Hand-over after the visit to a supplier of end-of-line equipment. They sell to builders of packing lines, who will set our product behind their own case sealers.

They need a collaborative palletizing robot cell: an arm that takes cartons from a short infeed conveyor and stacks them on two pallets in turn. Lifting by hand is wearing out their users' staff. We would build 200 cells a year.

- Arm: reach 1,900 mm; payload 30 kg at the tool flange, gripper and carton together.
- Cartons: up to 425 x 440 x 300 mm and 20 kg, eight a minute, two shifts.
- Pallets: 1,100 x 1,100 x 165 mm, stacked to 1,500 mm above the floor.
- The line hands cartons over at 550 mm above the floor. It must be able to exchange "offered" and "send" signals with the cell, and reach it by network.
- Tool face to ISO 9409-1-63-4-M6, as line builders have grippers of their own.
- Floor space with both pallets: 3.5 x 3.0 m. Mass without pallets: 550 kg at most. The floor may be drilled.
- Supply: 230 V single phase, 32 A, and air at 6 bar.
- People work beside it. One pallet is changed while the other is being loaded. Stop functions to PL d, category 3.
- A stop or a loss of air must not drop the carton at once.
- No cables or hoses along the outside of the arm, where cartons would catch them.
- Dry hall with card dust.

We are a machine builder with our own sheet-metal and machining shop. Tooling must suit short runs, and large plates don't fit our tumbling drum, so their edges are dressed one by one.

## Design

**What the far corner of a pallet asks**

The worst carton position is the outer corner of the farther pallet, 1,550 mm from the arm's vertical axis. With the tool hanging down, the wrist is 646 mm above the carton's underside. It works at 811 mm above the floor for the first layer and at 1,846 mm for a carton that ends at 1,500.

An arm standing on the floor, with its shoulder 229 mm up, would need 2.2 m from shoulder to wrist for that top carton. A lifting column would solve this with a seventh axis. A fixed shoulder at 1,474 mm does it without one: the spans are 1,671 mm at the bottom and 1,579 mm at the top. Links of 970 and 803 mm give 1,773. A gantry would also reach, but its posts would stand where people change pallets.

**Standing the arm on its own cabinet**

The electrics need a cabinet and the arm needs height, so the arm stands above the cabinet. The 2 mm shell doesn't carry it. A 180 x 180 x 8 steel column inside does, bolted to a 12 mm deck over 6 mm skirts and ribs. At the shoulder's peak torque of 1,534 N m the column bends by 1.534e6 x 992 / (210,000 x 2.72e7) = 0.00027 rad, or 0.5 mm at full reach.

Ballast would eat the mass limit. At full stretch, arm and payload shift the centre of mass by about 107 kg m / 440 kg = 0.24 m. The line through the feet lies 0.46 m out, so the cell stands by its weight. Two floor anchors are meant for an emergency stop; their pull is still to be worked out.

**The shoulder decides the drives**

At full reach the payload asks 30 x 9.81 x 1.888 = 556 N m. The links add an estimated 500, so J2 needs about 1,056 N m. A 10.5 N m motor through 120:1 at 70 % gives 882, which is too little. Through 160:1 the motor gives 1,176, and the reducer's mean limit of 1,096 governs.

- J1 carries no weight about its axis, so 120:1 and 882 N m serve. With about 250 kg m², its own rotor included, it reaches 120°/s in 0.6 s.
- J3 needs about 370 N m and has 481.
- J4 has 240 N m. A load held sideways, 0.5 m from the forearm's axis, asks 147.
- J5 and J6 have 140 and 87 N m. In palletizing the carton hangs below J5, so it mostly accelerates the load.

Three joint sizes, each used twice, cover all six. The four larger joints have separate crossed roller bearings. J1's takes an estimated 22 kN equivalent against 100 kN static. J5's reducer has its own bearing, which with the tool hanging down takes 35 kg x 9.81 x 0.10 m = 34 N m against 156. The brakes act before the reducer: 14 x 160 = 2,240 N m at J2.

**Wires and air through the joints**

An outside conduit is ruled out, so every reducer, motor, brake and encoder is hollow. The large joints pass a 17 mm wire bundle beside an 8 mm hose through a 28 mm tube. From J5 on, a 6 mm hose and fewer wires fit a 17 mm bore. Each joint has its own driver board under its cap, so only 48 V, a 24 V logic feed, stop lines and a data pair run on. The wires lie loose where they twist, between ties, and the hose has a swivel coupling under each cap.

**Holding and lining up the carton**

Clamping jaws need room beside each carton in the stack. Suction from above doesn't. Two bars carry 42 cups of 38 N, which is 1,596 N against 196 N of carton. The ejectors' suction valves are open without current, and a non-return valve keeps the vacuum.

The conveyor has eleven driven rollers at 95 mm pitch, so a 425 mm carton lies on at least four once it is fully on them. A belt would block the sensor that looks up from below. A rail at 12° leads cartons into a 450 mm lane. Two stays bolt the conveyor to the base, so the taught pick place stays put.

**Making 200 sets**

Housings, foot and arm links are sand cast in A356. Die casting tools don't suit such runs. Most accurate seats are kept out of the castings: stator, rear bearing and reducer sit in a turned 6061 carrier, cut in one chucking, which slides into one bored seat. Bearing cups and output flanges are turned from 7075. The caps are moulded in PC-ABS, with 3 mm walls and 1° draft, because their screw wells and blind recesses come free with the mould. At 400 of each size a year, the moulds are still to be priced.

Cabinet, base and conveyor are welded from S235: laser-cut, bent sheet and sawn tube. Most small plates are tumbled. Large ones get a 0.3 mm chamfer on the edges that hands meet.

Motors, reducers, bearings, brakes, encoders, rollers, switchgear, controller, ejectors and cups are bought.

**Stopping beside people**

The stop button, the safety-rated controller, and a scanner and stop button that the site plugs in for each pallet act on a safety relay. The controller first halts the arm. Half a second later the brake feed opens, and 0.2 s after it the torque feed. The controller's safe zone keeps the arm off the pallet being changed. Two encoder discs per joint, on rotor and output, let it check force, speed and position.

**Assembly and service**

The base is levelled, then takes the pedestal and the backplate with its switchgear. The cabinet is lowered over them. The conveyor is bolted on. Each drive is built on the bench and slid into its housing from the output end. The whole arm is wired and tested there, lifted onto the pedestal and plugged in through a hand hole.

For service, caps and seam bands come off. Encoder, brake and reducer can be removed without disturbing the bonded stator. Each roller lifts out alone once guide and belt lid are off.

**Check against the brief**

- Reach 1,900 mm: met. With the flange 219 mm to the side, the forearm of 803 mm gives √(1,888² + 219²) = 1,901 mm from J1's axis to the flange. One of 800 mm would miss by 2 mm.
- Payload 30 kg: not shown. With its centre at the flange or hanging below it, J2 has 4 % spare, on estimated links. Their mass must be summed; above 540 N m J2 needs a larger reducer. Held out level at full stretch, 0.3 m beyond the flange, it adds 30 x 9.81 x 0.3 = 88 N m and exceeds J2's rating. The buyer must say whether tools will do so, which would take that reducer too. At 120°/s the 3 kW motor gives only 3,000 x 0.7 / 2.09 = 1,005 N m, so a fully stretched, fully loaded lift runs slower.
- Carton of 20 kg: met if the gripper, estimated at 8 kg, stays within 30 - 20 = 10.
- Eight a minute for two shifts: to be tested. J2's mean load is estimated at 645 N m against the reducer's 688, too close for an estimate: its life must be worked out from the whole cycle.
- Stack to 1,500 mm: within reach. Above 1,350 mm J2's cap sweeps a 440 mm radius, so the near pallet begins 460 mm from J1's axis. Close to the base, at 290 mm, its stack would be hit. Other clearances are to be tested.
- Largest carton (440 mm in a 450 mm lane), pallet size (drawn at 1,100 x 1,100 x 165), infeed at 525 + 25 = 550 mm: met. Smaller cartons leave cups open: to be tested.
- Tool face: met in screws, pin, recess and rim. The rim is turned to the standard's 80 mm, as tools that centre on it wouldn't fit one of 85.
- Line signals and network: met, by sockets in the cabinet's back.
- Floor space: met, 3,275 x 2,724 mm of 3,500 x 3,000.
- Mass: met, 475 kg of 550.
- Supply: 6,700 / 230 = 29 A of 32, not shown until the drive supply's power factor is counted in. Air at 6 bar: pressure at the ejectors to be tested.
- Changing one pallet while the other is loaded, and PL d, category 3: controller and safety relay are rated for it; the encoders, the site's scanners and the whole chain are to be calculated to ISO 13849-1 and tested. Contact forces on people are open too: they must be worked out and measured to ISO/TS 15066.
- Carton held through a stop or loss of air: to be tested. If both feeds opened at once, the stretched arm could sink about 5 mm before the brakes close, onto a hand under the carton. So the safety relay opens the brake feed first, and cuts torque 0.2 s later, when the brakes should hold; that delay is to be tested. A mains failure takes both feeds together, so the arm can still sink those 5 mm then. A buffer, not in the model yet, must keep torque on until the brakes close.
- Nothing outside the arm: met. Life of the twisting wires is to be tested.
- Card dust: filter fan, lip seals and foam strips are fitted; to be tested.

Two more points stay open. Joint ranges are kept by software, without hard stops, so they are set as safety-rated limits that the controller checks on both encoders. They don't act when a brake is released by hand: each joint needs a stop for that. The near pallet lies 172 mm from the base, so a loaded one blocks the cabinet door: unless the buyer agrees to clear it for service, the door must move.

design.py (build123d, millimetres) builds the pieces and their assembly, and ends with product, the parts list, where each made piece names the folder of its shop programs. Its other words: bodies: what moves as one, the first standing still; joins: how the copies of a body hold; joints: a tree, each at 0 in the pose drawn; after: joints that move first; holds_by: the pair that keeps a setting, or hand, or load; stops: copies that meet at the end of a range; couples: gears, screws, belts and cables; order: each copy with the way it comes from, and how far; show: about six seconds of the product at work; yearly: how many are made in a year; spec: the ratings, loads, sizes and flows of such a product; drives: what moves each axis; tools: tool points with their payload; unit: two parts of one bought reducer or screw; harnesses: wires and cables with their ends, holds and runs, cut to length; tolerances: datums, sizes and fits that matter, by piece. Part 1 of 6:

FILE: design.py
"""Collaborative palletizing cell: a six-axis arm of 30 kg and 1,900 mm on its control cabinet, with suction gripper and roller conveyor."""

import math
from collections import defaultdict
from dataclasses import dataclass, replace

from build123d import *


X, Y, Z = Vector(1, 0, 0), Vector(0, 1, 0), Vector(0, 0, 1)
UP = (Align.CENTER, Align.CENTER, Align.MIN)
DOWN = (Align.CENTER, Align.CENTER, Align.MAX)
CUT = Mode.SUBTRACT

# ---------------------------------------------------------------- threads and fits
PITCH = {3: 0.5, 4: 0.7, 5: 0.8, 6: 1, 8: 1.25, 10: 1.5, 12: 1.75, 16: 2, 24: 3}
CLEAR = {4: 4.5, 5: 5.5, 6: 6.6, 8: 9, 10: 11, 12: 13.5, 16: 18}
CAP_HEAD = {3: 5.5, 4: 7, 5: 8.5, 6: 10, 8: 13, 10: 16, 12: 18}  # ISO 4762
SUNK_HEAD = 2.24  # ISO 10642, in thread diameters
G18, G18_PITCH, G18_DRILL = 9.73, 0.907, 8.8  # ISO 228 G1/8
FIT = 0.03  # off the radius of a spigot
BOND = 0.03  # gap for retaining compound
SLIDE = 0.01  # off the radius of a journal that centres a hub
NIP = 0.005  # on the radius of a bearing journal: the middle of k6
PRESS = 0.045  # on the radius of a pressed disc
CLINCH_HOLE = 5.4  # for a self-clinching nut M4
LEAD = 0.5  # lead-in chamfer
EDGE_BREAK = 0.3  # chamfer on the cut edges of plates and panels that a hand meets
DOWEL, DOWEL_L, DOWEL_DEPTH, DOWEL_FLOAT = 6, 12, 6.5, 2  # ISO 2338: one clocks each neck and each reducer's output

# ---------------------------------------------------------------- arm
MOUNT_Z = 1245
UPPER_ARM, FOREARM, FLANGE_REACH = 970, 803, 115
UPPER_ARM_RISE, FOREARM_DROP = 38.5, 69  # degrees from level
JOINT_GAP = 1
SEAL_W = 7
BAND_T, BAND_SEAT = 0.8, 1  # strip over the radial screws of a neck, and the depth of its seat
BAND_WRAP = 359.5  # degrees
SINK = 0.5  # of a radial screw under the band
CAP_WALL, CAP_DRAFT = 3, 1
FOAM_T, GASKET_T = 3, 2.1  # the strip under a cap, free and squeezed
CAP_WELL, CAP_FLOOR, CAP_PLUG = 9, 2.5, 10.5  # well of a cap screw, and its plug
DIMPLE, DIMPLE_INSET = 6, 9  # the recesses in a cap's rim are blind
STEP_SLOPE = 8  # degrees under the swelling of a housing: draft
POST_ANGLES = (30, 150, 270)  # board and cap posts
BRAKE_ANGLES = (90, 210, 330)
POST_THREAD, POST_STUD, POST_BORE, POST_HOLE = 7.5, 6, 9, 4.3
BEARING_W, SHIM, REAR_WALL, BOARD_T = 7, 1, 11, 2
PLATE_WEB, PLATE_HUB, PLATE_LIP = 5, 4, 1.5  # of a bearing plate: its floor, the wall round the bearing, and the lip under it
COILS, FRONT_ROOM, REAR_ROOM = 18, 1.5, 1  # of a stator, and the room at both ends of its potted windings
ROTOR_HUB, ROTOR_WEB, ROTOR_RIM = 3, 8, 7  # walls of the hollow magnet rings of J1 to J4
DISC_T, DISC_Z, READ_GAP, READER_T, SCANNER_T, SPIGOT_H = 4.5, 0.5, 1, 4, 8, 2  # encoder, and the spigots that centre it and the brake
READER_Z = DISC_Z + DISC_T + READ_GAP
ENCODER_T = READER_Z + READER_T + READ_GAP + DISC_T
RELEASE_LEVER, RELEASE_ANGLE = (11, 8, 3), 240  # on each brake
COLLAR_GRIP, COLLAR_LIP, COLLAR_WALL, COLLAR_PRESS = 5, 1.5, 4.5, 0.025  # on the rotor shaft, before the wave generator's circlip
HOSE, ELBOW_D, ELBOW_LEG, ELBOW_SIDE, ELBOW_Z, CLIP_W = (8, 6), 14, 23, -12.5, 32, 6  # air hose, and its coupling over each driver
THIN_HOSE = (6, 4)  # from J5 on, where the bends are tight
ELBOWS = {"Hose elbow": (HOSE, HOSE), "Reducing elbow": (THIN_HOSE, HOSE), "Thin hose elbow": (THIN_HOSE, THIN_HOSE)}  # toward cable tube and neck
KEY_LENGTH, POST_SADDLE = 10, 8
V_RING_H, V_RING_W = 4, 6  # section and fitted width of VA-20 to VA-38
V_RING_STRETCH, V_RING_LIP = 0.04, 0.7  # share by which its bore is under size, and how far its lip is pressed back
HEAT_W, HEAT_FOOT_XS, HEAT_PAD_XS = 46, (-68, -50.5), (-55, -26)  # heat bridge under the transistors of J1 and J2
HEAT_PAD_T, HEAT_GAP, HEAT_SCREWS, HEAT_SEAT, HEAT_WELL = 2.5, 2, [(-61, -14), (-61, 14)], 34, 8


@dataclass(frozen=True)
class Frame:
    """A motor frame with what sits on its shaft; diameters"""
    series: int  # names its bearing plate and driver board
    stator: float
    kit: int  # the frame whose bearings, seal and encoder it takes
    air_gap: float
    rotor_bore: float
    end_turns: float  # length of the windings beyond the stack
    lead_slot: float  # the leads lie in it while the drive passes the housing's bore
    bearing: tuple  # bore, outside
    plate: tuple  # front bearing plate: outside, length of its rim
    journal: float  # of wave generator and brake hub
    key: tuple  # width, depth in the shaft
    groove: tuple  # DIN 471: diameter, width
    circlip: tuple  # DIN 471: thickness, width of its back, height and width of a lug, plier hole
    shaft_bore: float
    tube: tuple  # cable tube: bore, outside
    disc: tuple  # encoder discs: seat on the rotor shaft, outside
    carrier: float
    brake: float
    brake_circle: float
    post_circle: float
    board: tuple  # outside, centre hole, shift away from the neck


FRAME_115 = Frame(series=115, stator=115, kit=115, air_gap=86, rotor_bore=54, end_turns=6, lead_slot=12, bearing=(50, 65), plate=(118, 10), journal=45, key=(4, 2.5),
                  groove=(42.5, 1.85), circlip=(1.75, 4.7, 6.7, 5, 2.5),
                  shaft_bore=34, tube=(28, 32), disc=(40, 64), carrier=124, brake=100, brake_circle=90, post_circle=112, board=(132, 36, 4))
FRAME_140 = replace(FRAME_115, series=140, stator=146, air_gap=112, end_turns=7, lead_slot=16, plate=(149, 10), carrier=154, post_circle=140, board=(168, 36, 10))
FRAME_70 = Frame(series=70, stator=80, kit=70, air_gap=56, rotor_bore=33, end_turns=5, lead_slot=9, bearing=(30, 42), plate=(83, 9), journal=27, key=(3, 1.8),
                 groove=(25.6, 1.3), circlip=(1.2, 3.1, 4.6, 4, 2),
                 shaft_bore=21, tube=(17, 20), disc=(25, 41), carrier=86, brake=66, brake_circle=57, post_circle=76, board=(98, 22, 5))
# The drivers' sockets from J1 on: x, y and turn on the board
SOCKETS = {FRAME_140: {"neck": (10, 60, 0), "tube": (30, -44, 180), "motor": (-81, 0, -90), "brake": (62, -14, 90), "encoder": (64, 2, 90),
                       "elbow": (8, 43, 180), "neck signals": (42, 47, 0), "tube signals": (42, -28, 180)},
           FRAME_115: {"neck": (15, 44, 0), "tube": (24, -36, 180), "motor": (-57.7, 0, -90), "brake": (54, -13, 90), "encoder": (55, 10, 90)},
           FRAME_70: {"neck": (9, 32, 0), "tube": (17, -27, 180), "motor": (-45.5, -2, -90), "brake": (34, -16, 90), "encoder": (38, 0, 90), "tool": (-26, -35, 0)}}
MEGA_FIT = {FRAME_140: {"neck": 6, "tube": 6, "motor": 6}, FRAME_115: {"motor": 3}, FRAME_70: {}}  # pins in a row of the sockets that take 20 A a pin
MEGA_PITCH, MEGA_PEG = 5.7, (5.2, -2.3, 3)  # a peg's distance from the last pin and from the middle line, and its hole
FUSED = {name: [f"{name.upper()}{k}" for k in range(1, 7)] for name in ("arm", "neck", "tube", "elbow")}  # the 48 V pins of a bus socket, each behind its own fuse
FUSE_AMPS = {FRAME_140: {"neck": 20, "tube": 20, "elbow": 10}, FRAME_115: {"neck": 10, "tube": 10}, FRAME_70: {"tube": 12}}
SIGNALS = ("CANH", "STO", "HOLD"), ("CANL", "LOGIC", "GND")  # STO feeds a driver's gates, HOLD its brake, and LOGIC, which no stop cuts, all else


def bus_pins(plus, signals=SIGNALS):
    return *plus, *signals[0], *["GND"] * len(plus), *signals[1]


BUS_PINS = {**{(FRAME_140, name): bus_pins(FUSED[name], ((), ())) for name in ("neck", "tube")}, **{(FRAME_140, f"{name} signals"): bus_pins([]) for name in ("neck", "tube")},
            (FRAME_140, "elbow"): bus_pins(FUSED["elbow"][:5]), (FRAME_115, "neck"): bus_pins(FUSED["neck"][:5]), (FRAME_115, "tube"): bus_pins(FUSED["tube"][:4]),
            (FRAME_70, "neck"): bus_pins(["+48V"] * 2), (FRAME_70, "tube"): bus_pins(FUSED["tube"][:1] * 2)}
PHASES, ENCODER_PINS, TOOL_PINS = ("U", "V", "W"), ("+5V", "GND", "ENC_A", "ENC_B"), ("+12V", "GND", "SUCK", "BLOW", "VAC1", "VAC2")


def motor_pins(f):
    return tuple(phase for phase in PHASES for _ in range(MEGA_FIT[f].get("motor", 3) // 3)) * 2


@dataclass(frozen=True)
class Joint:
    """One size of joint. z runs from the output end to the cap; the neck points along x, and the housing swells toward -x."""
    radius: float
    wall: float
    swell: float
    step_z: float  # where the swelling begins
    neck_z: float
    neck_r: float
    neck_end: float
    top: float
    crown: float  # radius of the cap's edge
    seam: tuple  # (x, z) at both ends of the slant between cap and housing
    socket_wall: float
    spigot_wall: float
    radial: tuple  # screws of the neck: thread, count, length
    seal: tuple  # the lip seal's bore and outside
    skirt: float  # bore round the reducer
    ring: tuple  # seat of the drive: bore, length
    reducer: tuple  # diameters of flange, body, output and teeth
    levels: tuple  # z of the output face, both faces of the flange, the seat and the reducer's back
    hub_w: float  # from the output face to the back of the flexspline's hub
    case_screws: tuple  # thread, count, length, circle
    output_screws: tuple  # the same
    frame: Frame
    stack: float
    brake_t: float
    posts: tuple  # lengths under and over the board
    dimples: tuple = (0, 120, 240)  # angles of the recesses in the cap's rim
    rollers: tuple = ()  # a crossed roller bearing of its own, where the reducer has none: bore, outside, width, pitch circle, roller

    band_w = property(lambda j: j.neck_end - j.radius - 2)
    band_r = property(lambda j: j.neck_r - BAND_SEAT)
    socket_r = property(lambda j: j.band_r - j.socket_wall)
    land = property(lambda j: j.seal[0])
    seal_r = property(lambda j: j.seal[1] / 2)
    race_zs = property(lambda j: (j.out_z + PILOT, j.out_z + PILOT + j.rollers[2]))
    abutments = property(lambda j: (j.rollers[0] + round(1.4 * j.rollers[4]), j.seal[1] - 3))  # diameters to which its rings are backed
    head_z = property(lambda j: CUP_WELL[1] if j.rollers else j.levels[1])  # under the heads of the reducer's screws
    recess_r = property(lambda j: (j.output_screws[3] + CAP_HEAD[j.output_screws[0]]) / 2 + 2)  # round the heads of the output's screws
    dowel_circle = property(lambda j: j.output_screws[3] - 3 * j.output_screws[0])
    out_z = property(lambda j: j.levels[0])
    seat_z = property(lambda j: j.levels[3])
    back_z = property(lambda j: j.levels[4])
    cam_zs = property(lambda j: (j.back_z - 20, j.back_z - 4))  # of the wave generator
    groove_z = property(lambda j: j.cam_zs[0] - j.frame.groove[1])
    collar_z = property(lambda j: j.groove_z - COLLAR_GRIP - COLLAR_LIP)
    ring_z = property(lambda j: j.seat_z + j.ring[1])
    case_thread = property(lambda j: j.case_screws[2] - (j.seat_z - j.head_z) + 2)
    front_z = property(lambda j: j.back_z + 0.5 + PLATE_WEB)  # floor of the bearing plate
    stack_z = property(lambda j: j.front_z + FRONT_ROOM + j.frame.end_turns)
    stack_end = property(lambda j: j.stack_z + j.stack)
    wall_z = property(lambda j: j.stack_end + j.frame.end_turns + REAR_ROOM)
    lead_z = property(lambda j: j.stack_end + j.frame.end_turns)
    brake_z = property(lambda j: j.wall_z + REAR_WALL)
    encoder_z = property(lambda j: j.brake_z + j.brake_t)
    board_z = property(lambda j: j.brake_z + j.posts[0])
    post_top = property(lambda j: j.board_z + BOARD_T + j.posts[1])
    saddle_z = property(lambda j: min(j.board_z + 48, j.post_top - 5))
    key_levels = property(lambda j: (j.back_z - 12, j.brake_z + 6))


LARGE = Joint(radius=102, wall=6, swell=34, step_z=60, neck_z=129, neck_r=101, neck_end=124, top=300, crown=14, seam=((40, 238), (-115, 158)),
              socket_wall=7, spigot_wall=10, radial=(6, 16, 16), seal=(145, 165), skirt=198, ring=(158, 20), reducer=(197, 150, 120, 127), rollers=(120, 180, 25, 148.5, 9.5),
              levels=(8, 38, 44, 50, 92), hub_w=29, case_screws=(5, 32, 55, 188.5), output_screws=(10, 16, 25, 102), frame=FRAME_140, stack=55, brake_t=27, posts=(50, 55))
MEDIUM = Joint(radius=82, wall=5, swell=24, step_z=24, neck_z=100, neck_r=81, neck_end=102, top=224, crown=12, seam=((35, 186), (-80, 132)), dimples=(36, 108, 180, 252, 324),
               socket_wall=7, spigot_wall=10, radial=(6, 12, 16), seal=(115, 130), skirt=158, ring=(125, 18), reducer=(157, 120, 100, 101.6), rollers=(100, 140, 16, 119.3, 7),
               levels=(8, 29, 35, 40, 72), hub_w=20, case_screws=(5, 20, 45, 148.5), output_screws=(8, 12, 25, 82), frame=FRAME_115, stack=37, brake_t=17, posts=(35, 40))
SMALL = Joint(radius=63, wall=4.5, swell=22, step_z=38, neck_z=87, neck_r=62, neck_end=80, top=195, crown=11, seam=((45, 153), (-22, 114)),
              socket_wall=5, spigot_wall=8, radial=(4, 8, 12), seal=(104, 116), skirt=114, ring=(91, 14), reducer=(112, 84, 70, 63.5),
              levels=(8, 17, 27, 31, 55), hub_w=20, case_screws=(4, 8, 20, 102), output_screws=(5, 8, 20, 54), frame=FRAME_70, stack=26, brake_t=12, posts=(30, 45))
SMALL_SLIM = replace(SMALL, neck_r=56)  # the wrist's pitch joint, whose neck meets the forearm
WEB_Z, WEB_RIM = -4, 12  # face of an output flange under its screws, and what it is thicker by round them
CUP_WELL = (10, 6)  # notch for a screw's head in a bearing cup: diameter, depth
PILOT = 2  # depth of the recess that centres on a reducer's output

FOOT_H, FOOT_SQUARE, FOOT_PLATE, FOOT_CORNER, FOOT_RIB = 100, 216, 11, 14, 12
FOOT_SEAT, FOOT_SPOT = 10, 20  # height and diameter of a screw's spot face
FOOT_WEB, FOOT_VAULT = 122, 82  # recess of the reducer's screws, and the height at which it begins
FOOT_BOLTS = [(sx * a, sy * b) for a, b in ((96, 72), (72, 96)) for sx in (1, -1) for sy in (1, -1)]
FOOT_PINS, FOOT_PIN, FOOT_PIN_L = [(-100, 0), (100, 0)], 8, 16  # ISO 2338, between foot and pedestal: the first in a hole, the second in a slot
FOOT_PORT, FOOT_PORT_Z, FOOT_PORT_R = (72, 26), 36, 7  # side entry for a cable, blanked
PLUG_GRIP = 1
P_CLIP, P_CLIP_W, P_CLIP_T, P_CLIP_LINER, P_CLIP_SCREW = 16, 12, 0.8, 1.5, 14.5  # DIN 3016
P_CLIP_H = P_CLIP / 2 + P_CLIP_LINER + P_CLIP_T  # from its seat to the middle of its loop
HANGER_T, HANGER_W, HANGER_R, HANGER_SCREWS = 3, 68, 41, [(-12, -27), (12, -27)]  # cable hanger in the foot
P_CLIP_X, P_CLIP_Z, UNION_L = 11.5, 24, 36  # its clips, for the wires and for the air union

UPPER_TUBE = UPPER_ARM - LARGE.neck_end - MEDIUM.neck_end
UPPER_WALL, FORE_WALL = 6, 5
UPPER_FLARES = ([(LARGE.neck_r, 8), (94, 28), (76, 60), (65, 105), (62, 170)], [(62, 580), (68, 660), (MEDIUM.neck_r, UPPER_TUBE - 12)])  # (radius, z)
FORE_TUBE = FOREARM - MEDIUM.neck_z - JOINT_GAP - SMALL.neck_end
FORE_FLARES = ([(MEDIUM.neck_r, 22), (74, 38), (55, 66), (45, 120), (42, 200)], [(42, 490), (46, 560), (SMALL_SLIM.neck_r, FORE_TUBE - 4)])
WRIST_PIN = 180  # degrees round the forearm from the elbow's dowel to the wrist's

TOOL_D, TOOL_FACE = 80, SMALL.neck_z - FLANGE_REACH
TOOL_CIRCLE, TOOL_RECESS, TOOL_RECESS_DEPTH, TOOL_PIN = 63, 40, 6, 6  # ISO 9409-1-63-4-M6
TOOL_THREAD, TOOL_PIN_DEPTH, TOOL_WELL = 12, 8, 10

# ---------------------------------------------------------------- gripper
STEM_L, STEM_D, STEM_BORE, STEM_FLANGE, STEM_FLANGE_T, STEM_PILOT = 106, 50, 34, 78, 10, 4
STEM_PIN_HOLE = 6.1
STEM_ROOM, STEM_WINDOW, STEM_WINDOW_Z = (40, 84), (56, 24), -64  # a finger reaches plug and hose from behind
STEM_ACCESS, STEM_THREADS = 11, [22.5 + 90 * k for k in range(4)]  # in the lower flange: ways for the upper screws, and angles of the bridge's, which lie beside the hoses
BRIDGE, BRIDGE_CORNER = (160, 380, 12), 10
BRIDGE_POCKET, BRIDGE_POCKET_Y, BRIDGE_POCKET_R = (96, 126, 8), 115, 11
TOOL_POST, TOOL_POST_L = (-8, 11), 70  # in the stem: the tool's wires are tied to it
TOOL_SOCKET, TOOL_SOCKET_L, TOOL_SOCKET_H, TOOL_SOCKET_X = (8, 1), 15, 10, -13  # IEC 61076-2-104 M8: thread and pitch
CUP_ORIFICE = 0.8  # an uncovered cup leaks 5 l/min: with a row of seven open, a bar still has 0.55 bar
BAR_L, BAR_W, BAR_H, BAR_PITCH = 274, 124, 52, 264
BAR_WALL, BAR_FLOOR, BAR_RIB_Y, BAR_SCREW_X = 3.5, 6, 20, 64
BAR_GROOVES = (-5, -19)
BAR_TOP_THREAD, BAR_END_THREAD = 8, 12
BRIDGE_SCREWS = [(x, side * BAR_PITCH / 2 + y) for side in (-1, 1) for x in (-BAR_SCREW_X, BAR_SCREW_X) for y in (-BAR_RIB_Y, BAR_RIB_Y)]
BRIDGE_WELL, END_WELL = (10, 6.5), (11, 7)  # counterbores: diameter, depth
END_T, END_BEVEL, END_GASKET, END_GAP = 12, 2, 1, 0.8  # end plate; its gasket, free and squeezed
CUP_ROWS, CUP_COLUMNS, CUP_PITCH, CUP_D, CUP_H, CUP_NIPPLE = 3, 7, 40, 38, 48, 13
CUPS = [((i - (CUP_COLUMNS - 1) / 2) * CUP_PITCH, (k - (CUP_ROWS - 1) / 2) * CUP_PITCH) for k in range(CUP_ROWS) for i in range(CUP_COLUMNS)]
FITTING_H, TEE_Z, TEE_L = 18, -18, 36
EJECTOR, EJECTOR_SCREW_X, EJECTOR_PORT, EJECTOR_Z = (90, 38, 20), 36, 10, -36
EJECTOR_WALL, EJECTOR_THREAD = 12, 6.5  # its threads end short of the vacuum
O_RING, O_RING_GROOVE = (12, 2), (11.8, 17.2, 1.5)  # bore and cord; diameters and depth
CARTON = (425, 440, 300)

# ---------------------------------------------------------------- base and pedestal
SHEET = 2
DECK_Z, DECK_T, SKIRT_Z, SKIRT_T = 215, 12, 35, 6
DECK_EYES = [(-470, -195), (-470, 195)]  # threads M12 for lashing eyes
BASE_REAR, BASE_FRONT, BASE_W = -600, 783, 576
BEAM_L, BEAM_W, BEAM_WALL = 1528, 120, 4
BEAM_H, BEAM_X = DECK_Z - SKIRT_Z, BASE_REAR - BEAM_W / 2
RIB_XS, RIB_Z = (-170, 170), SKIRT_Z + 20
PAD, PAD_T, PAD_Z = 94, 16, 68  # plates that take the levelling feet
PAD_Y = BASE_W / 2 - SKIRT_T - PAD / 2
BEAM_FOOT_Y = BEAM_L / 2 - PAD / 2 - 6
ANCHOR_LUG, ANCHOR_X, ANCHOR_Y, ANCHOR_HOLE = (-25, 140, -30, 30), BEAM_X - BEAM_W / 2 - 30, 600, 14  # for floor anchors M12
JACK_THREAD, JACK_FLATS, JACK_HEAD, JACK_L = 24, 36, 10, 50  # hollow screw round each anchor
COLUMN, COLUMN_WALL, PEDESTAL_T, SOLE, HEAD = 180, 8, 20, 300, 222
HEAD_T = PEDESTAL_T - 2  # faced after welding
HEAD_LEDGE, ROOF_SEAL, ROOF_GAP = 14, (10, 6), 4.2  # the roof laps over a ledge round the head; the foam strip between them, and its squeezed height
LEDGE_T = HEAD_T - SHEET - ROOF_GAP
COLUMN_L = MOUNT_Z - DECK_Z - PEDESTAL_T - HEAD_T
COLUMN_PORT, COLUMN_PORT_Z, COLUMN_TIE_Z, CABLE_WAY, HAND_HOLE = 40, 760, 850, 60, 110
SOLE_BOLTS = [(x, y) for x in (-125, 0, 125) for y in (-125, 0, 125) if x or y]
DECK_PORT, DECK_PORT_D = (200, -110), 30  # for the conveyor's cables
LEVELLER_H, LEVELLER_NUT = 110, 8
PALLET, PALLET_H, PALLET_X, PALLET_YS = 1100, 165, BASE_REAR + 550, (-1010, 1165)

# ---------------------------------------------------------------- cabinet; heights from the deck
CAB_REAR, CAB_FRONT, CAB_W, CAB_H = -235, 778, 440, MOUNT_Z - DECK_Z
CAB_EDGE, CAB_RETURN, MITRE_GAP = 25, 40, 0.2  # radius of the side edges, and how far the sides reach round them
SLOPE_X, SLOPE = 210, 22.5
FRONT_H = CAB_H - (CAB_FRONT - SLOPE_X) * math.tan(math.radians(SLOPE))
SILL_W, SILL_Y, SILL_XS = 46, CAB_W / 2 - 34, (-180, 40, 380, 700)  # flange that is screwed to the deck
SILL_SCREWS, SILL_HOLE = [(x, y) for x in SILL_XS for y in (-SILL_Y, SILL_Y)], 7.5
DOOR_XS, DOOR_ZS, DOOR_CLIP_X, DOOR_GAP = (94, 720), (54, 886), 362, 3
DOOR_PIVOT = (DOOR_XS[0] + 10, -CAB_W / 2 + 8)
REBATE_W, REBATE_DEPTH = 30, 20  # the door's jamb: how far it reaches behind the side, and the room in it for the hinges
DOOR_SEAL, DOOR_SEAL_R = (18, 1.5, 0.9), 25  # its hollow seal: width, wall, and how far it is drawn into the door; radius at the corners
DOOR_SEAL_INSET, HINGE_ROOM = 18, 36  # from the door's edge to the seal's middle, and further past the hinges
DOOR_STOP, DOOR_STOP_X = (30, REBATE_DEPTH), DOOR_XS[1] + 8
LATCH_GRIP, LATCH_RAMP = 2 * SHEET + REBATE_DEPTH, (6, 3)  # set on the latch's spindle; run and rise of the ramps that draw the door onto its seal
HINGE_STANDOFF = 8
DOOR_RIB, DOOR_RIB_L, DOOR_RIB_XS = 20, 640, (220, 600)
LATCH_X, LATCH_Z, LATCH = 680, 460, (28, 118)
LATCH_SCREWS = (-46, 46)
PANEL_XS, PANEL_ZS, PANEL_CLIP_X, PANEL_GAP = (-175, 720), (54, 960), 200, 1.5
PANEL_SCREWS = [(-163, 200), (-163, 860), (-60, 66), (600, 66), (708, 200), (708, 620), (440, 847), (100, 948)]
VENT_SLOTS, VENT_PITCH, VENT_AT, VENT_SLOT, VENT_SLANT = 19, 28, (470, 200), (170, 7), -35
JAMB_T, JAMB_W = 4, 22
HOOK_XS, HOOK_LEG, HOOK_LAP, HOOK_PLAY, HOOK_TILT = (-100, 160), 50, 12, 2, 3  # the vent panel's hooks behind the jamb
SCREEN, SCREEN_AT, SCREEN_SCREWS = (285, 345, 14), 298, (265, 325)  # places on the console are measured down the slope
GLASS = (268, 328, 2)
SCREEN_WINDOW, SCREEN_DEPTH, BEZEL_THREAD = (245, 305), 36, 7
DEVICE_THREAD, DEVICE_DEPTH = 12, 36  # buttons and lamps behind the panel
BUTTON_AT, BUTTON_YS, STOP_Y = 515, (-150, -90, -30, 30, 90), 150
LAMP_AT, LAMP_YS, STATUS_ATS = 65, (-140, 140), (45, 73)
ISOLATOR_Z, ISOLATOR, ISOLATOR_T, ISOLATOR_SCREWS = 550, 76, 8, 60
FAN_Z, FAN, FAN_T, FAN_SCREWS = 300, 160, 12, 144
ISOLATOR_HOLE, ISOLATOR_DEPTH, FAN_WINDOW, FAN_DEPTH = 52, 56, 125, 45
GLAND_Y, GLAND_Z, GLAND_THREAD, MAINS_CABLE = 150, 70, 25, 15
PORTS = {"Left guard": "Guard socket-1", "Right guard": "Guard socket-2", "Line socket": "Line socket-1", "Network socket": "Network socket-1"}
PORT_YS, PORT_Z, PORT_DEPTH = dict(zip(PORTS, (-170, -135, -100, -65))), 150, 18  # IEC 61076-2-101 M12, in the back
PLATE_Y, PLATE_FRONT, PLATE_H, PLATE_FLANGE = 60, 690, 720, 28  # backplate
PLATE_FOOT_XS, PLATE_COLUMN_ZS, PLATE_HOLE, PLATE_LOW = (220, 640), (100, 690), 17, 45
PLATE_STAY_X, PLATE_STAY_W, PLATE_SLOT = 660, 40, 14  # screw of the stay from its free corner to the front wall
PLATE_FOOT_SCREWS = [(x, PLATE_Y + PLATE_HOLE) for x in PLATE_FOOT_XS]
RAIL_X, RAIL_L, RAIL_H, RAIL_ZS, RAIL_SCREW_PITCH = 400, 560, 7.5, (600, 400), 180  # EN 60715 top-hat rail 35 x 7.5
RAIL_HOLES = [(k - 1.5) * RAIL_SCREW_PITCH for k in range(4)]
# Units on the rails: x, rail, width, height, depth
RAIL_UNITS = {"Main breaker": [(630, 0, 36, 84, 70)], "Mains filter": [(565, 0, 50, 100, 80)], "Contactor": [(490, 0, 45, 78, 90), (420, 0, 45, 78, 90)],
              "Safety relay": [(345, 0, 90, 100, 110)], "PLC": [(220, 0, 140, 100, 80)], "Mains terminals": [(630, 1, 40, 60, 70)],
              "Control breaker": [(565, 1, 36, 84, 70)], "Logic supply": [(490, 1, 60, 124, 110)], "Bus breaker": [(390, 1, 54, 84, 70)],
              "Stop fuse": [(425, 1, 12, 60, 70)], "Conveyor drive": [(445, 1, 22.5, 100, 100)], "Robot controller": [(250, 1, 220, 130, 100)]}
# Units screwed to the backplate by two lugs: x, height of the middle, width, height, depth
PLATE_UNITS = {"Drive supply": (500, 150, 280, 178, 128), "Braking resistor": (230, 155, 160, 80, 60), "Arm fuses": (190, 265, 100, 50, 45)}
DUCT, DUCT_X, DUCT_Z, DUCT_PITCH = (380, 50, 40), 360, 508, 20  # slotted wiring duct
DUCT_SCREWS = [(DUCT_X + side * (DUCT[0] / 2 - 10), DUCT_Z) for side in (-1, 1)]
TIE_MOUNT = (19, 19, 5)
LUG = 12  # from a unit's side to its screw
RAIL_SCREWS = [(RAIL_X + x, z) for z in RAIL_ZS for x in RAIL_HOLES] + DUCT_SCREWS
UNIT_SCREWS = [(x + side * (width / 2 + LUG), z) for x, z, width, *_ in PLATE_UNITS.values() for side in (-1, 1)]

# ---------------------------------------------------------------- conveyor; x and y from its middle
CONVEYOR_AT = (-1320, -160)
CONVEYOR_L, CONVEYOR_W, CONVEYOR_ZS = 1180, 650, (250, 615)
SIDE_TOP, SIDE_LIP, SIDE_BOTTOM = 36, 30, 56
FAR_TOP = 14  # the far side's top edge is bent outward
ROLLER_D, ROLLER_Z, ROLLER_PITCH, ROLLERS = 50, 525, 95, 11
ROLLER_XS = [-444 + k * ROLLER_PITCH for k in range(ROLLERS)]
INSIDE_W = CONVEYOR_W - 2 * SHEET
AXLE_L, ROLLER_TILT = INSIDE_W - 1, 12  # an axle has play until its screws draw the sides in; it is swung down between them from this angle
BELT_D, BELT_R, GROOVE_PLAY, GROOVE_YS = 5, 21.5, 0.5, (-288, -258)
LEG, LEG_WALL, LEG_X, LEG_Y = 50, 2, 530, CONVEYOR_W / 2 - 30
CROSS, CROSS_Z = (40, 60), 155
LEG_PLATE = (100, 84, 6)
LEG_L = CONVEYOR_ZS[0] - LEG_PLATE[2]
STAY_T, STAY_H, STAY_FLANGE, STAY_Z, STAY_SLOT = 4, 50, 45, 85, 26  # from each front leg to the stop beam
STAY_YS, STAY_HOLE = [CONVEYOR_AT[1] + y - LEG / 2 for y in (-LEG_Y, LEG_Y)], -28
STAY_L = BEAM_X - BEAM_W / 2 - CONVEYOR_AT[0] - LEG_X + LEG / 2 - 5
INFEED_T, INFEED_Z = 3, ROLLER_Z + ROLLER_D / 2 - 3
TIE_D, TIE_Z, TIE_XS, TIE_THREAD = 16, 322, (115, 497), 14
AXLE_HOLES = [(x, ROLLER_Z) for x in ROLLER_XS] + [(x, TIE_Z) for x in TIE_XS]
GUARD_SCREWS = [(x, 448) for x in ROLLER_XS[1:7]]
GUARD_Y, GUARD_ZS, GUARD_LIP, GUARD_END, GUARD_GAP = -250, (430, 582), 32, 40, 3
GUARD_SILL, LID_Y, LID_ZS = 540, GUARD_Y + SHEET, (515, 587)  # the guard's wall between the rollers; face and heights of its lid
LID_SCREWS = [(ROLLER_XS[k] + ROLLER_PITCH / 2, 527) for k in (1, 4, 6, 9)]
GUIDE_XS, GUIDE_Z, GUIDE_D, GUIDE_OUT = [ROLLER_XS[k] + ROLLER_PITCH / 2 for k in (0, 5)], 532, 16, 40  # rods of the side guide
GUIDE_STUDS, GUIDE_FLANGE = (-20, 20), 8
GUIDE_Y, GUIDE_ZS, GUIDE_FRONT = LID_Y + 3, (555, 582), 545  # its rail
GUIDE_T, GUIDE_TAB, GUIDE_KNEE, LANE = 3, 36, 40, CARTON[1] + 10  # the cups allow a carton 29 to either side
GUIDE_LINE = [(2 - CONVEYOR_L / 2, SIDE_TOP - CONVEYOR_W / 2 - 5), (ROLLER_XS[0] - 50, GUIDE_Y + 7), *[(x, INSIDE_W / 2 - LANE - GUIDE_T) for x in (GUIDE_KNEE, GUIDE_FRONT)]]
GUIDE_L = GUIDE_Y + CONVEYOR_W / 2 + GUIDE_OUT
TRAY_L, TRAY_W, TRAY_Z, TRAY_XS = 1100, 634, CONVEYOR_ZS[0] + SHEET, (-360, 0, 360)
TRAY_SCREWS = [(x, y) for x in TRAY_XS for y in (-LEG_Y, LEG_Y)]
MOTOR_X, MOTOR_Y, MOTOR_Z, MOTOR_CIRCLE = ROLLER_XS[0], -265, 315, 48
BRACKET_T, BRACKET_W, BRACKET_FOOT, BRACKET_WING, BRACKET_SCREWS = 3, 124, 60, 55, [(-42, 35), (42, 35)]
BRACKET_H, COVER_LAP, COVER_SCREWS = GUARD_ZS[0] - GUARD_GAP - TRAY_Z - SHEET, 26, [(-46, 105), (-46, 155)]
GUARD_XS = (MOTOR_X - BRACKET_W / 2, ROLLER_XS[-1] + GUARD_END)
BRACKET_HOLES = [(MOTOR_X + x, MOTOR_Y + y) for x, y in BRACKET_SCREWS]
MOTOR_RISE = MOTOR_Z - TRAY_Z - SHEET
MOTOR_L, MOTOR_SHAFT, SHAFT_FLAT = 150, 10, 1
PULLEY_ZS, PULLEY_HUB, SET_SCREW_Z = (-18, 6), 26, -12
AIR_UNIT_AT, AIR_UNIT_SCREWS = (-10, -220), (-50, 50)
AIR_UNIT_HOLES = [(AIR_UNIT_AT[0] + x, AIR_UNIT_AT[1]) for x in AIR_UNIT_SCREWS]
SENSOR_Y = 65


# ================================================================ sketches and features that recur
def polar(radius, degrees, z=0):
    return Vector(radius * math.cos(math.radians(degrees)), radius * math.sin(math.radians(degrees)), z)


def spaced(count):
    """Angles of a screw circle, the first half a step from x."""
    return [(k + 0.5) * 360 / count for k in range(count)]


def frame(origin, z_dir, x_dir=None):
    return Location(Plane(origin=origin, x_dir=x_dir, z_dir=z_dir))


def circle_of(diameter, angles, z, way=Z):
    """Places on a circle about z, each looking along way."""
    return [frame(polar(diameter / 2, a, z), way) for a in angles]


def radial_places(j, radius, z):
    """Places of the radial screws of a neck, looking outward."""
    return [frame(polar(radius, a, z), polar(1, a)) for a in spaced(j.radial[1])]


def pin_place(radius, z, angle=0):
    """Place of a neck's dowel, between two of its screws."""
    return frame(polar(radius, angle, z), polar(1, angle))


def corners(a, b):
    return [(sx * a / 2, sy * b / 2) for sx in (-1, 1) for sy in (-1, 1)]


def broken(points):
    """An outline in which a corner (a, b, c) is chamfered by c."""
    result = []
    for k, point in enumerate(points):
        if len(point) == 2:
            result.append(point)
            continue
        for other in (points[k - 1], points[(k + 1) % len(points)]):
            share = point[2] / math.dist(point[:2], other[:2])
            result.append((point[0] + (other[0] - point[0]) * share, point[1] + (other[1] - point[1]) * share))
    return result


def outline(points, plane=Plane.XZ):
    with BuildSketch(plane) as sketch:
        with BuildLine():
            Polyline(*broken(points), close=True)
        make_face()
    return sketch.sketch


def turned(points):
    """A solid about z from its half section (radius, z)."""
    with BuildPart() as body:
        revolve(outline(points), Axis.Z)
    return body.part


def ring(bore, outside, z0, z1):
    return turned([(bore / 2, z0), (outside / 2, z0), (outside / 2, z1), (bore / 2, z1)])


def headings(points):
    return [(Vector(b) - Vector(a)).normalized() for a, b in zip(points, points[1:])]


def left_of(points, distance):
    lefts = [Z.cross(way) for way in headings(points)]
    shifts = [lefts[0], *[(a + b) / (1 + a.dot(b)) for a, b in zip(lefts, lefts[1:])], lefts[-1]]
    return [Vector(p) + shift * distance for p, shift in zip(points, shifts)]


def folded(points, thickness, plane):
    """Section of a bent sheet whose right face runs through points; each bend has the thickness as its inner radius."""
    ways, inner = headings(points), left_of(points, thickness)
    radii = [thickness * (2 if a.cross(b).Z > 0 else 1) for a, b in zip(ways, ways[1:])]
    with BuildSketch(plane) as sketch:
        with BuildLine():
            FilletPolyline(*points, radius=radii)
            FilletPolyline(*inner, radius=[3 * thickness - radius for radius in radii])
            Line(points[0], inner[0])
            Line(points[-1], inner[-1])
        make_face()
    return sketch.sketch


def core_depth(thread, depth):
    return depth + 2.5 * PITCH[thread]


def drill(places, diameter, depth):
    with Locations(*places):
        Cylinder(diameter / 2, depth, align=DOWN, mode=CUT)


def tap(places, thread, depth):
    """Blind threads with their core holes."""
    drill(places, thread, depth)
    drill(places, round(thread - PITCH[thread], 1), core_depth(thread, depth))


def sunk_diameter(j):
    return round(SUNK_HEAD * j.radial[0] + 2 * SINK, 2)


def countersink_socket(j, place):
    """The radial holes of a socket whose mouth lies at place and looks along its z."""
    holes, mouth = [place * p for p in radial_places(j, j.band_r, -j.band_w / 2)], sunk_diameter(j) / 2
    drill(holes, CLEAR[j.radial[0]], j.socket_wall + 1)
    with Locations(*holes):
        Cone(1, mouth, mouth - 1, align=DOWN, mode=CUT)
    drill([place * pin_place(j.band_r, -j.band_w / 2)], DOWEL, j.socket_wall + 1)


def drill_spigot(j, z, pin_angle=0):
    drill(radial_places(j, j.socket_r, z), j.radial[0], j.spigot_wall + 1)
    drill([pin_place(j.socket_r, z, pin_angle)], DOWEL, j.spigot_wall + 1)


def box_tube(width, height, wall, length):
    with BuildPart() as tube:
        with BuildSketch():
            RectangleRounded(width, height, 1.5 * wall)
            RectangleRounded(width - 2 * wall, height - 2 * wall, 0.5 * wall, mode=CUT)
        extrude(amount=length)
    return tube.part


# ================================================================ joints: made pieces
def plan(j, inset, z):
    """Section of a housing or cap across its axis."""
    with BuildSketch(Plane.XY.offset(z)) as sketch:
        with Locations((-j.swell / 2, 0)):
            SlotCenterToCenter(j.swell, 2 * (j.radius - inset))
    return sketch.sketch


def over_seam(j, lift=0):
    """All that lies on the cap's side of the seam."""
    (x0, high), (x1, low) = j.seam
    far = 2 * j.top
    with BuildPart() as space:
        extrude(outline([(far, high + lift), (far, far), (-far, far), (-far, low + lift), (x1, low + lift), (x0, high + lift)]), far, both=True)
    return space.part


def neck_place(j, x=0):
    return frame((x, 0, j.neck_z), X, -Z)


def housing_skin(j, stock=0):
    """The outer body of a housing, before the seam is cut."""
    reach = j.swell + 1
    with BuildPart() as skin:
        extrude(plan(j, 0, j.step_z), j.top - j.step_z)
        add(turned([(j.radius - 1, j.step_z), (j.radius + reach, j.step_z), (j.radius + reach, j.step_z + reach * math.tan(math.radians(STEP_SLOPE)))]), mode=CUT)
        with Locations((0, 0, -stock)):
            Cylinder(j.radius - 0.5, j.step_z + stock + 1, align=UP, rotation=(0, 0, 180))
        with Locations(neck_place(j)):
            Cylinder(j.neck_r, j.neck_end + stock, align=UP)
    return skin.part


def housing_room(j):
    """The cored inside of a housing: the room round the motor, and the way through the neck."""
    inner, lip, floor = j.neck_r - j.wall - 1, j.socket_r - 3, max(j.ring_z, j.step_z + j.wall + 4)
    shoulder = j.neck_end - j.band_w
    with BuildPart() as room:
        with Locations(neck_place(j)):
            add(turned([(0, 0), (inner, 0), (inner, shoulder - 16), (lip, shoulder - 8), (lip, j.neck_end + 10), (0, j.neck_end + 10)]))
        Cylinder(j.radius - 0.5, floor, align=UP, mode=CUT)
        extrude(plan(j, j.wall, floor), j.top)
    return room.part


def housing(j):
    """Sand casting: the drive goes in from the output end, and the neck takes the spigot of the next link."""
    thread, count, _, circle = j.case_screws
    mouth = [(j.skirt / 2 + LEAD, 0), (j.skirt / 2, LEAD)] if j.rollers else [(j.seal_r + LEAD, 0), (j.seal_r, LEAD), (j.seal_r, SEAL_W), (j.skirt / 2, SEAL_W)]
    with BuildPart() as body:
        add(housing_skin(j))
        add(housing_room(j), mode=CUT)
        add(over_seam(j), mode=CUT)
        add(turned([(0, 0), *mouth, (j.skirt / 2, j.seat_z), (j.ring[0] / 2, j.seat_z), (j.ring[0] / 2, j.ring_z + 5), (0, j.ring_z + 5)]), mode=CUT)
        tap(circle_of(circle, spaced(count), j.seat_z, -Z), thread, j.case_thread)
        with Locations(neck_place(j, j.neck_end)):
            add(turned([(0, 0), (j.socket_r + LEAD, 0), (j.socket_r, -LEAD), (j.socket_r, -j.band_w), (0, -j.band_w)]), mode=CUT)
            add(ring(2 * j.band_r, 2 * j.neck_r + 2, -j.band_w, 0), mode=CUT)
        countersink_socket(j, neck_place(j, j.neck_end))
    return body.part


def dimple_floors(j):
    """The middle of the floor of each recess in a cap's rim; the first hides the gate"""
    return [polar(j.radius - DIMPLE_INSET, angle, j.top - j.crown + CAP_FLOOR - 1) - X * j.swell * (90 < angle < 270) for angle in j.dimples]


def cap_body(j, inset):
    """The cap's outer body, or with inset the room in it, with the wells of its screws and the recesses in its rim."""
    low = j.seam[1][1]
    seat, well = j.post_top + (0 if inset else CAP_FLOOR), CAP_WELL / 2 + (2 if inset else 0)
    floors, dimple = [p - Z * (CAP_FLOOR if inset else 0) for p in dimple_floors(j)], DIMPLE / 2 + (2.5 if inset else 0)
    with BuildPart() as body:
        extrude(plan(j, inset, low), j.top - inset - low, taper=CAP_DRAFT)
        fillet(body.edges().group_by(Axis.Z)[-1], j.crown - inset)
        with Locations(*circle_of(j.frame.post_circle, POST_ANGLES, seat)):
            Cone(well, well + 0.2, j.top - seat, align=UP, mode=CUT)
        with Locations(*floors):
            Cone(dimple, dimple + 0.3, j.top - floors[0].Z, align=UP, mode=CUT)
    return body.part


def cap(j):
    with BuildPart() as shell:
        add(cap_body(j, 0))
        add(cap_body(j, CAP_WALL), mode=CUT)
        add(over_seam(j, GASKET_T), mode=Mode.INTERSECT)
        drill(circle_of(j.frame.post_circle, POST_ANGLES, j.post_top + CAP_FLOOR), CLEAR[4], CAP_FLOOR)
    return shell.part


def band(j):
    """Rolled strip that hides the radial screws of a neck."""
    with BuildPart() as strip:
        inner = j.band_r + 0.1
        revolve(outline([(inner, 0), (inner + BAND_T, 0), (inner + BAND_T, j.band_w - 0.5), (inner, j.band_w - 0.5)]), Axis.Z, BAND_WRAP)
    return strip.part

def carrier_section(j):
    """Outside and inside of a motor carrier, both from the reducer's end"""
    f, face, pilot = j.frame, j.levels[2], j.ring[0] / 2 - FIT
    plate_end, bearing_end = j.back_z + 0.5 + f.plate[1], j.wall_z + BEARING_W + SHIM
    outside = [(j.reducer[0] / 2, face, LEAD), (j.reducer[0] / 2, j.seat_z, LEAD), (pilot, j.seat_z), (pilot, plate_end + 1), (pilot - 0.4, plate_end + 2),
               (f.carrier / 2, plate_end + 2.5), (f.carrier / 2, j.brake_z, LEAD)]
    inside = [(j.reducer[1] / 2, face, LEAD), (j.reducer[1] / 2, j.back_z + 0.5), (f.plate[0] / 2, j.back_z + 1.5), (f.plate[0] / 2, plate_end),
              (f.stator / 2 + BOND, plate_end, LEAD), (f.stator / 2 + BOND, j.stack_end), (f.stator / 2 - 2, j.stack_end), (f.stator / 2 - 2, j.wall_z),
              (f.bearing[1] / 2, j.wall_z, LEAD), (f.bearing[1] / 2, bearing_end), (f.bearing[1] / 2 - 2, bearing_end), (f.bearing[1] / 2 - 2, j.brake_z, LEAD)]
    return outside, inside


def from_section(outside, inside):
    return turned(outside + inside[::-1])


def carrier_threads(j):
    """Places of the screws of posts, brake and heat bridge."""
    f = j.frame
    return circle_of(f.post_circle, POST_ANGLES, j.brake_z) + circle_of(f.brake_circle, BRAKE_ANGLES, j.brake_z) + [Pos(*p, j.brake_z) for p in HEAT_SCREWS if j is LARGE]


def carrier(j):
    """Cup that holds stator and rotor bearings in line with the reducer"""
    f, (thread, count, _, circle) = j.frame, j.case_screws
    with BuildPart() as cup:
        add(from_section(*carrier_section(j)))
        drill(circle_of(circle, spaced(count), j.seat_z), CLEAR[thread], j.seat_z)
        tap(carrier_threads(j), 4, POST_THREAD)
        with BuildSketch(Plane.XY.offset(j.stack_end - 1)):
            with Locations((2 - f.stator / 2 - f.lead_slot, 0)):
                SlotCenterToCenter(2 * f.lead_slot, f.lead_slot)
        extrude(amount=j.brake_z, mode=CUT)
    return cup.part


def heat_bridge_section():
    """(x, z) of the extrusion: it stands on the carrier beside the brake, and reaches over the encoder to the board"""
    (back, front), (root, tip) = HEAT_FOOT_XS, HEAT_PAD_XS
    under, over_disc, top = LARGE.brake_t + SCANNER_T + 5, LARGE.brake_t + ENCODER_T + 1.5, LARGE.posts[0] - HEAT_GAP
    knee = -LARGE.frame.disc[1] / 2 - 1.5
    return [(back, 0), (front, 0), (front, under), (knee, under), (knee, over_disc), (tip, over_disc), (tip, top), (root, top), (root, top - 3), (back, top - 3)]


def make_heat_bridge():
    holes = [(*p, LARGE.posts[0]) for p in HEAT_SCREWS]
    with BuildPart() as bridge:
        extrude(outline(heat_bridge_section()), HEAT_W / 2, both=True)
        drill(holes, HEAT_WELL, LARGE.posts[0] - HEAT_SEAT)
        drill(holes, CLEAR[4], LARGE.posts[0])
    return bridge.part


def bearing_plate_section(f):
    """A dish: its rim stands round the ends of the windings, and its hub reaches toward the wave generator"""
    rim, length, dish, seat, floor = f.plate[0] / 2 + PRESS, f.plate[1], f.stator / 2 - 2, f.bearing[1] / 2, PLATE_WEB - BEARING_W
    outside = [(seat + PLATE_HUB, floor - PLATE_LIP, LEAD), (seat + PLATE_HUB, 0), (rim, 0, LEAD), (rim, length, LEAD)]
    return outside, [(seat - 2, floor - PLATE_LIP), (seat - 2, floor), (seat, floor), (seat, PLATE_WEB, LEAD), (dish, PLATE_WEB), (dish, length, LEAD)]


def rotor_shaft_section(j):
    """Journals for collar and wave generator, front bearing, magnet ring, rear bearing, brake and encoder disc, each up to a shoulder"""
    f = j.frame
    start, disc, front = j.groove_z - COLLAR_GRIP + 0.5, j.encoder_z + DISC_Z, j.front_z
    journal, bearing, magnets, seat = f.journal / 2 - SLIDE, f.bearing[0] / 2 + NIP, f.rotor_bore / 2 - BOND, f.disc[0] / 2 - SLIDE
    outside = [(journal, start, LEAD), (journal, j.cam_zs[1]), (bearing, j.cam_zs[1], LEAD), (bearing, front), (magnets, front, LEAD), (magnets, j.stack_end),
               (magnets + 2, j.stack_end), (magnets + 2, j.stack_end + 4), (magnets, j.stack_end + 4), (magnets, j.wall_z), (bearing, j.wall_z),
               (bearing, j.brake_z - 3, LEAD), (journal, j.brake_z - 3), (journal, disc, 0.3), (seat, disc), (seat, disc + DISC_T, 0.3)]
    return outside, [(f.shaft_bore / 2, start), (f.shaft_bore / 2, disc + DISC_T)]


def rotor_collar_section(f):
    """Pressed on the shaft's end, and drawn off for service: its face is the V-ring's track, and it bears no thrust"""
    rim, grip, height = f.journal / 2 + COLLAR_WALL, f.journal / 2 - SLIDE - COLLAR_PRESS, COLLAR_LIP + COLLAR_GRIP
    return [(rim, 0, 0.3), (rim, height, 0.3)], [(f.shaft_bore / 2, 0), (f.shaft_bore / 2, COLLAR_LIP), (grip, COLLAR_LIP), (grip, height, 0.3)]


def key_places(j):
    """Each looks outward from the floor of its keyseat, with x along the shaft."""
    return [frame((j.frame.journal / 2 - j.frame.key[1], 0, z), X, Z) for z in j.key_levels]


def key(f):
    """DIN 6885 A."""
    with BuildPart() as bar:
        with BuildSketch():
            SlotOverall(KEY_LENGTH, f.key[0])
        extrude(amount=f.key[0])
    return bar.part


def rotor_shaft(j):
    with BuildPart() as shaft:
        add(from_section(*rotor_shaft_section(j)))
        add(ring(j.frame.groove[0], j.frame.journal, j.groove_z, j.cam_zs[0]), mode=CUT)
        with Locations(*key_places(j)):
            add(key(j.frame), mode=CUT)
    return shaft.part


def cable_tube_section(j):
    """Turns with the output: it shields the wires from the rotor and carries the output's encoder disc"""
    bore, outside, end = j.frame.tube[0] / 2, j.frame.tube[1] / 2 - 2 * SLIDE, j.encoder_z + ENCODER_T + 1
    return [(outside + 2, j.out_z + 0.2), (outside + 2, j.out_z + 3), (outside, j.out_z + 3), (outside, end, 0.3)], [(bore, j.out_z + 0.2, 1), (bore, end, LEAD)]


def output_face(j):
    """The inside of whatever is screwed to a reducer's output, from the cable bore to the rim of its pilot."""
    return [(j.frame.tube[0] / 2 + 1, j.out_z), (j.reducer[2] / 2, j.out_z), (j.reducer[2] / 2, j.out_z + PILOT, LEAD)]


def output_holes(j, z):
    return circle_of(j.output_screws[3], spaced(j.output_screws[1]), z, -Z)


def output_pin(j, z, way=Z):
    return circle_of(j.dowel_circle, [0], z, way)


def dowel_slot(j, z):
    """The pilot centres, so the reducer's dowel is free along the radius"""
    with BuildSketch(Plane.XY.offset(z), mode=Mode.PRIVATE) as slot:
        with Locations((j.dowel_circle / 2, 0)):
            SlotCenterToCenter(DOWEL_FLOAT, DOWEL)
    extrude(slot.sketch, -DOWEL_DEPTH, mode=CUT)


def output_flange_section(j):
    spigot, hollow, end = j.socket_r - FIT, j.socket_r - j.spigot_wall, -JOINT_GAP - j.band_w
    outside = [(spigot, end, LEAD), (spigot, -JOINT_GAP, LEAD), (j.land / 2, -JOINT_GAP), (j.land / 2, j.out_z + PILOT, 1)]
    web = [(hollow, WEB_Z - WEB_RIM, 1), (j.recess_r, WEB_Z - WEB_RIM, LEAD), (j.recess_r, WEB_Z, 1)] if j.rollers else [(hollow, WEB_Z)]
    return outside, [(hollow, end, LEAD), *web, (j.frame.tube[0] / 2 + 1, WEB_Z, 7), *output_face(j)]


def output_flange(j):
    """Joins a reducer's output to the neck of the next housing"""
    z = -JOINT_GAP - j.band_w / 2
    with BuildPart() as flange:
        add(from_section(*output_flange_section(j)))
        drill(output_holes(j, WEB_Z), CLEAR[j.output_screws[0]], j.out_z - WEB_Z)
        dowel_slot(j, j.out_z)
        drill_spigot(j, z)
        if j.rollers:
            tap(radial_places(j, j.socket_r, z), j.radial[0], j.spigot_wall + 1)
            drill([pin_place(j.socket_r, z)], DOWEL, j.socket_r - j.recess_r + 1)
    return flange.part


def bearing_cup_section(j):
    rim, nose, bore, lip, end = j.reducer[0] / 2, j.case_screws[3] / 2, j.rollers[1] / 2, j.abutments[1] / 2, j.levels[1]
    return ([(nose, 0, LEAD), (nose, j.head_z), (rim, j.head_z), (rim, end, 0.3)],
            [(j.seal_r, 0, LEAD), (j.seal_r, SEAL_W), (lip, SEAL_W), (lip, j.race_zs[0]), (bore, j.race_zs[0], LEAD), (bore, end, 0.3)])


def case_holes(j, z):
    return circle_of(j.case_screws[3], spaced(j.case_screws[1]), z, -Z)


def bearing_cup(j):
    """Centres on the reducer's case, clamps the crossed roller bearing's outer ring against it, and holds the lip seal; the reducer's screws pass through its wall"""
    with BuildPart() as cup:
        add(from_section(*bearing_cup_section(j)))
        drill(case_holes(j, 0), *CUP_WELL)
        drill(case_holes(j, 0), CLEAR[j.case_screws[0]], j.levels[1])
    return cup.part


def board(f):
    """Servo driver of one joint"""
    outside, hole, shift = f.board
    with BuildPart() as laminate:
        with Locations((-shift, 0, 0)):
            Cylinder(outside / 2, BOARD_T, align=UP)
        drill([(0, 0, BOARD_T)], hole, BOARD_T)
        drill(circle_of(f.post_circle, POST_ANGLES, BOARD_T), POST_HOLE, BOARD_T)
        for name, pins in MEGA_FIT[f].items():
            x, y, turn = SOCKETS[f][name]
            reach = (pins - 1) * MEGA_PITCH / 2 + MEGA_PEG[0]
            drill([Pos(x, y, BOARD_T) * Rot(0, 0, turn) * Pos(side * reach, MEGA_PEG[1]) for side in (-1, 1)], MEGA_PEG[2], BOARD_T)
    return laminate.part


# ================================================================ joints: bought pieces
def keyed_bore(f, z0, z1):
    add(ring(0, f.journal, z0, z1), mode=CUT)
    with Locations((f.journal / 2, 0, z0)):
        Box(2 * (f.key[0] - f.key[1] + 0.2), f.key[0], z1 - z0, align=UP, mode=CUT)


def reducer_case(j):
    """Circular spline in its flanged case. In the small size its nose is the outer ring of the unit's crossed roller bearing; in the others a spigot centres the bearing cup."""
    flange, body, output, teeth = (d / 2 for d in j.reducer)
    out, low, high, _, back = j.levels
    if j.rollers:
        face, race, spigot, lip, hub = j.race_zs[1] + SHIM, out + j.hub_w + 3, j.rollers[1] / 2 - SLIDE, j.abutments[1] / 2, j.abutments[0] / 2 + 1
        nose = [(teeth + 0.4, race), (hub, race), (hub, face + 1), (lip, face + 1), (lip, face), (spigot, face, 0.3), (spigot, low)]
    else:
        race = out + j.hub_w + 0.4
        nose = [(teeth + 0.4, race), (output + 0.4, race), (output + 0.4, out + 3), (body - 0.5, out + 3), (body - 0.5, low)]
    with BuildPart() as case:
        add(turned([*nose, (flange, low), (flange, high), (body - SLIDE, high), (body - SLIDE, back, 0.8), (teeth + 0.4, back)]))
        drill(case_holes(j, low), CLEAR[j.case_screws[0]], high - low)
    return case.part


def roller_ring(j, outer):
    bore, outside, _, pitch, roller = j.rollers
    (low, high), middle, half = j.race_zs, sum(j.race_zs) / 2, roller / math.sqrt(2)
    seat, race = (outside / 2, pitch / 2 + 0.02) if outer else (bore / 2, pitch / 2 - 0.02)
    return turned([(seat, low, 1), (race, low), (race, middle - half), (race + half, middle), (race, middle + half), (race, high), (seat, high, 1)])


def roller_shim(j, outer):
    """Chosen so that the ring is nipped by 0.05 when cup or flange lies home."""
    return ring(*((j.abutments[1], j.rollers[1] - 0.1) if outer else (j.rollers[0] + 0.1, j.abutments[0])), j.race_zs[1], j.race_zs[1] + SHIM)


def circlip(f):
    """DIN 471, sprung into its groove: it holds the wave generator on its shoulder against a thrust of 1 kN at most, and its groove bears 10 kN or more."""
    thick, back, lug, lug_w, hole = f.circlip
    inner = f.groove[0] / 2
    with BuildPart() as clip:
        with BuildSketch():
            with Locations((0, 0.2 * back)):
                Circle(inner + 0.8 * back)
            Rectangle(3 * lug_w, inner + lug, align=(Align.CENTER, Align.MAX))
            Circle(inner + lug, mode=Mode.INTERSECT)
            Circle(inner, mode=CUT)
            Rectangle(lug_w, inner + lug, align=(Align.CENTER, Align.MAX), mode=CUT)
            with Locations(*[(x, -math.sqrt((inner + lug - hole) ** 2 - x ** 2)) for x in (-lug_w, lug_w)]):
                Circle(hole / 2, mode=CUT)
        extrude(amount=thick)
    return clip.part


def output_thread(j):
    return j.output_screws[2] - (j.out_z - WEB_Z) + 3
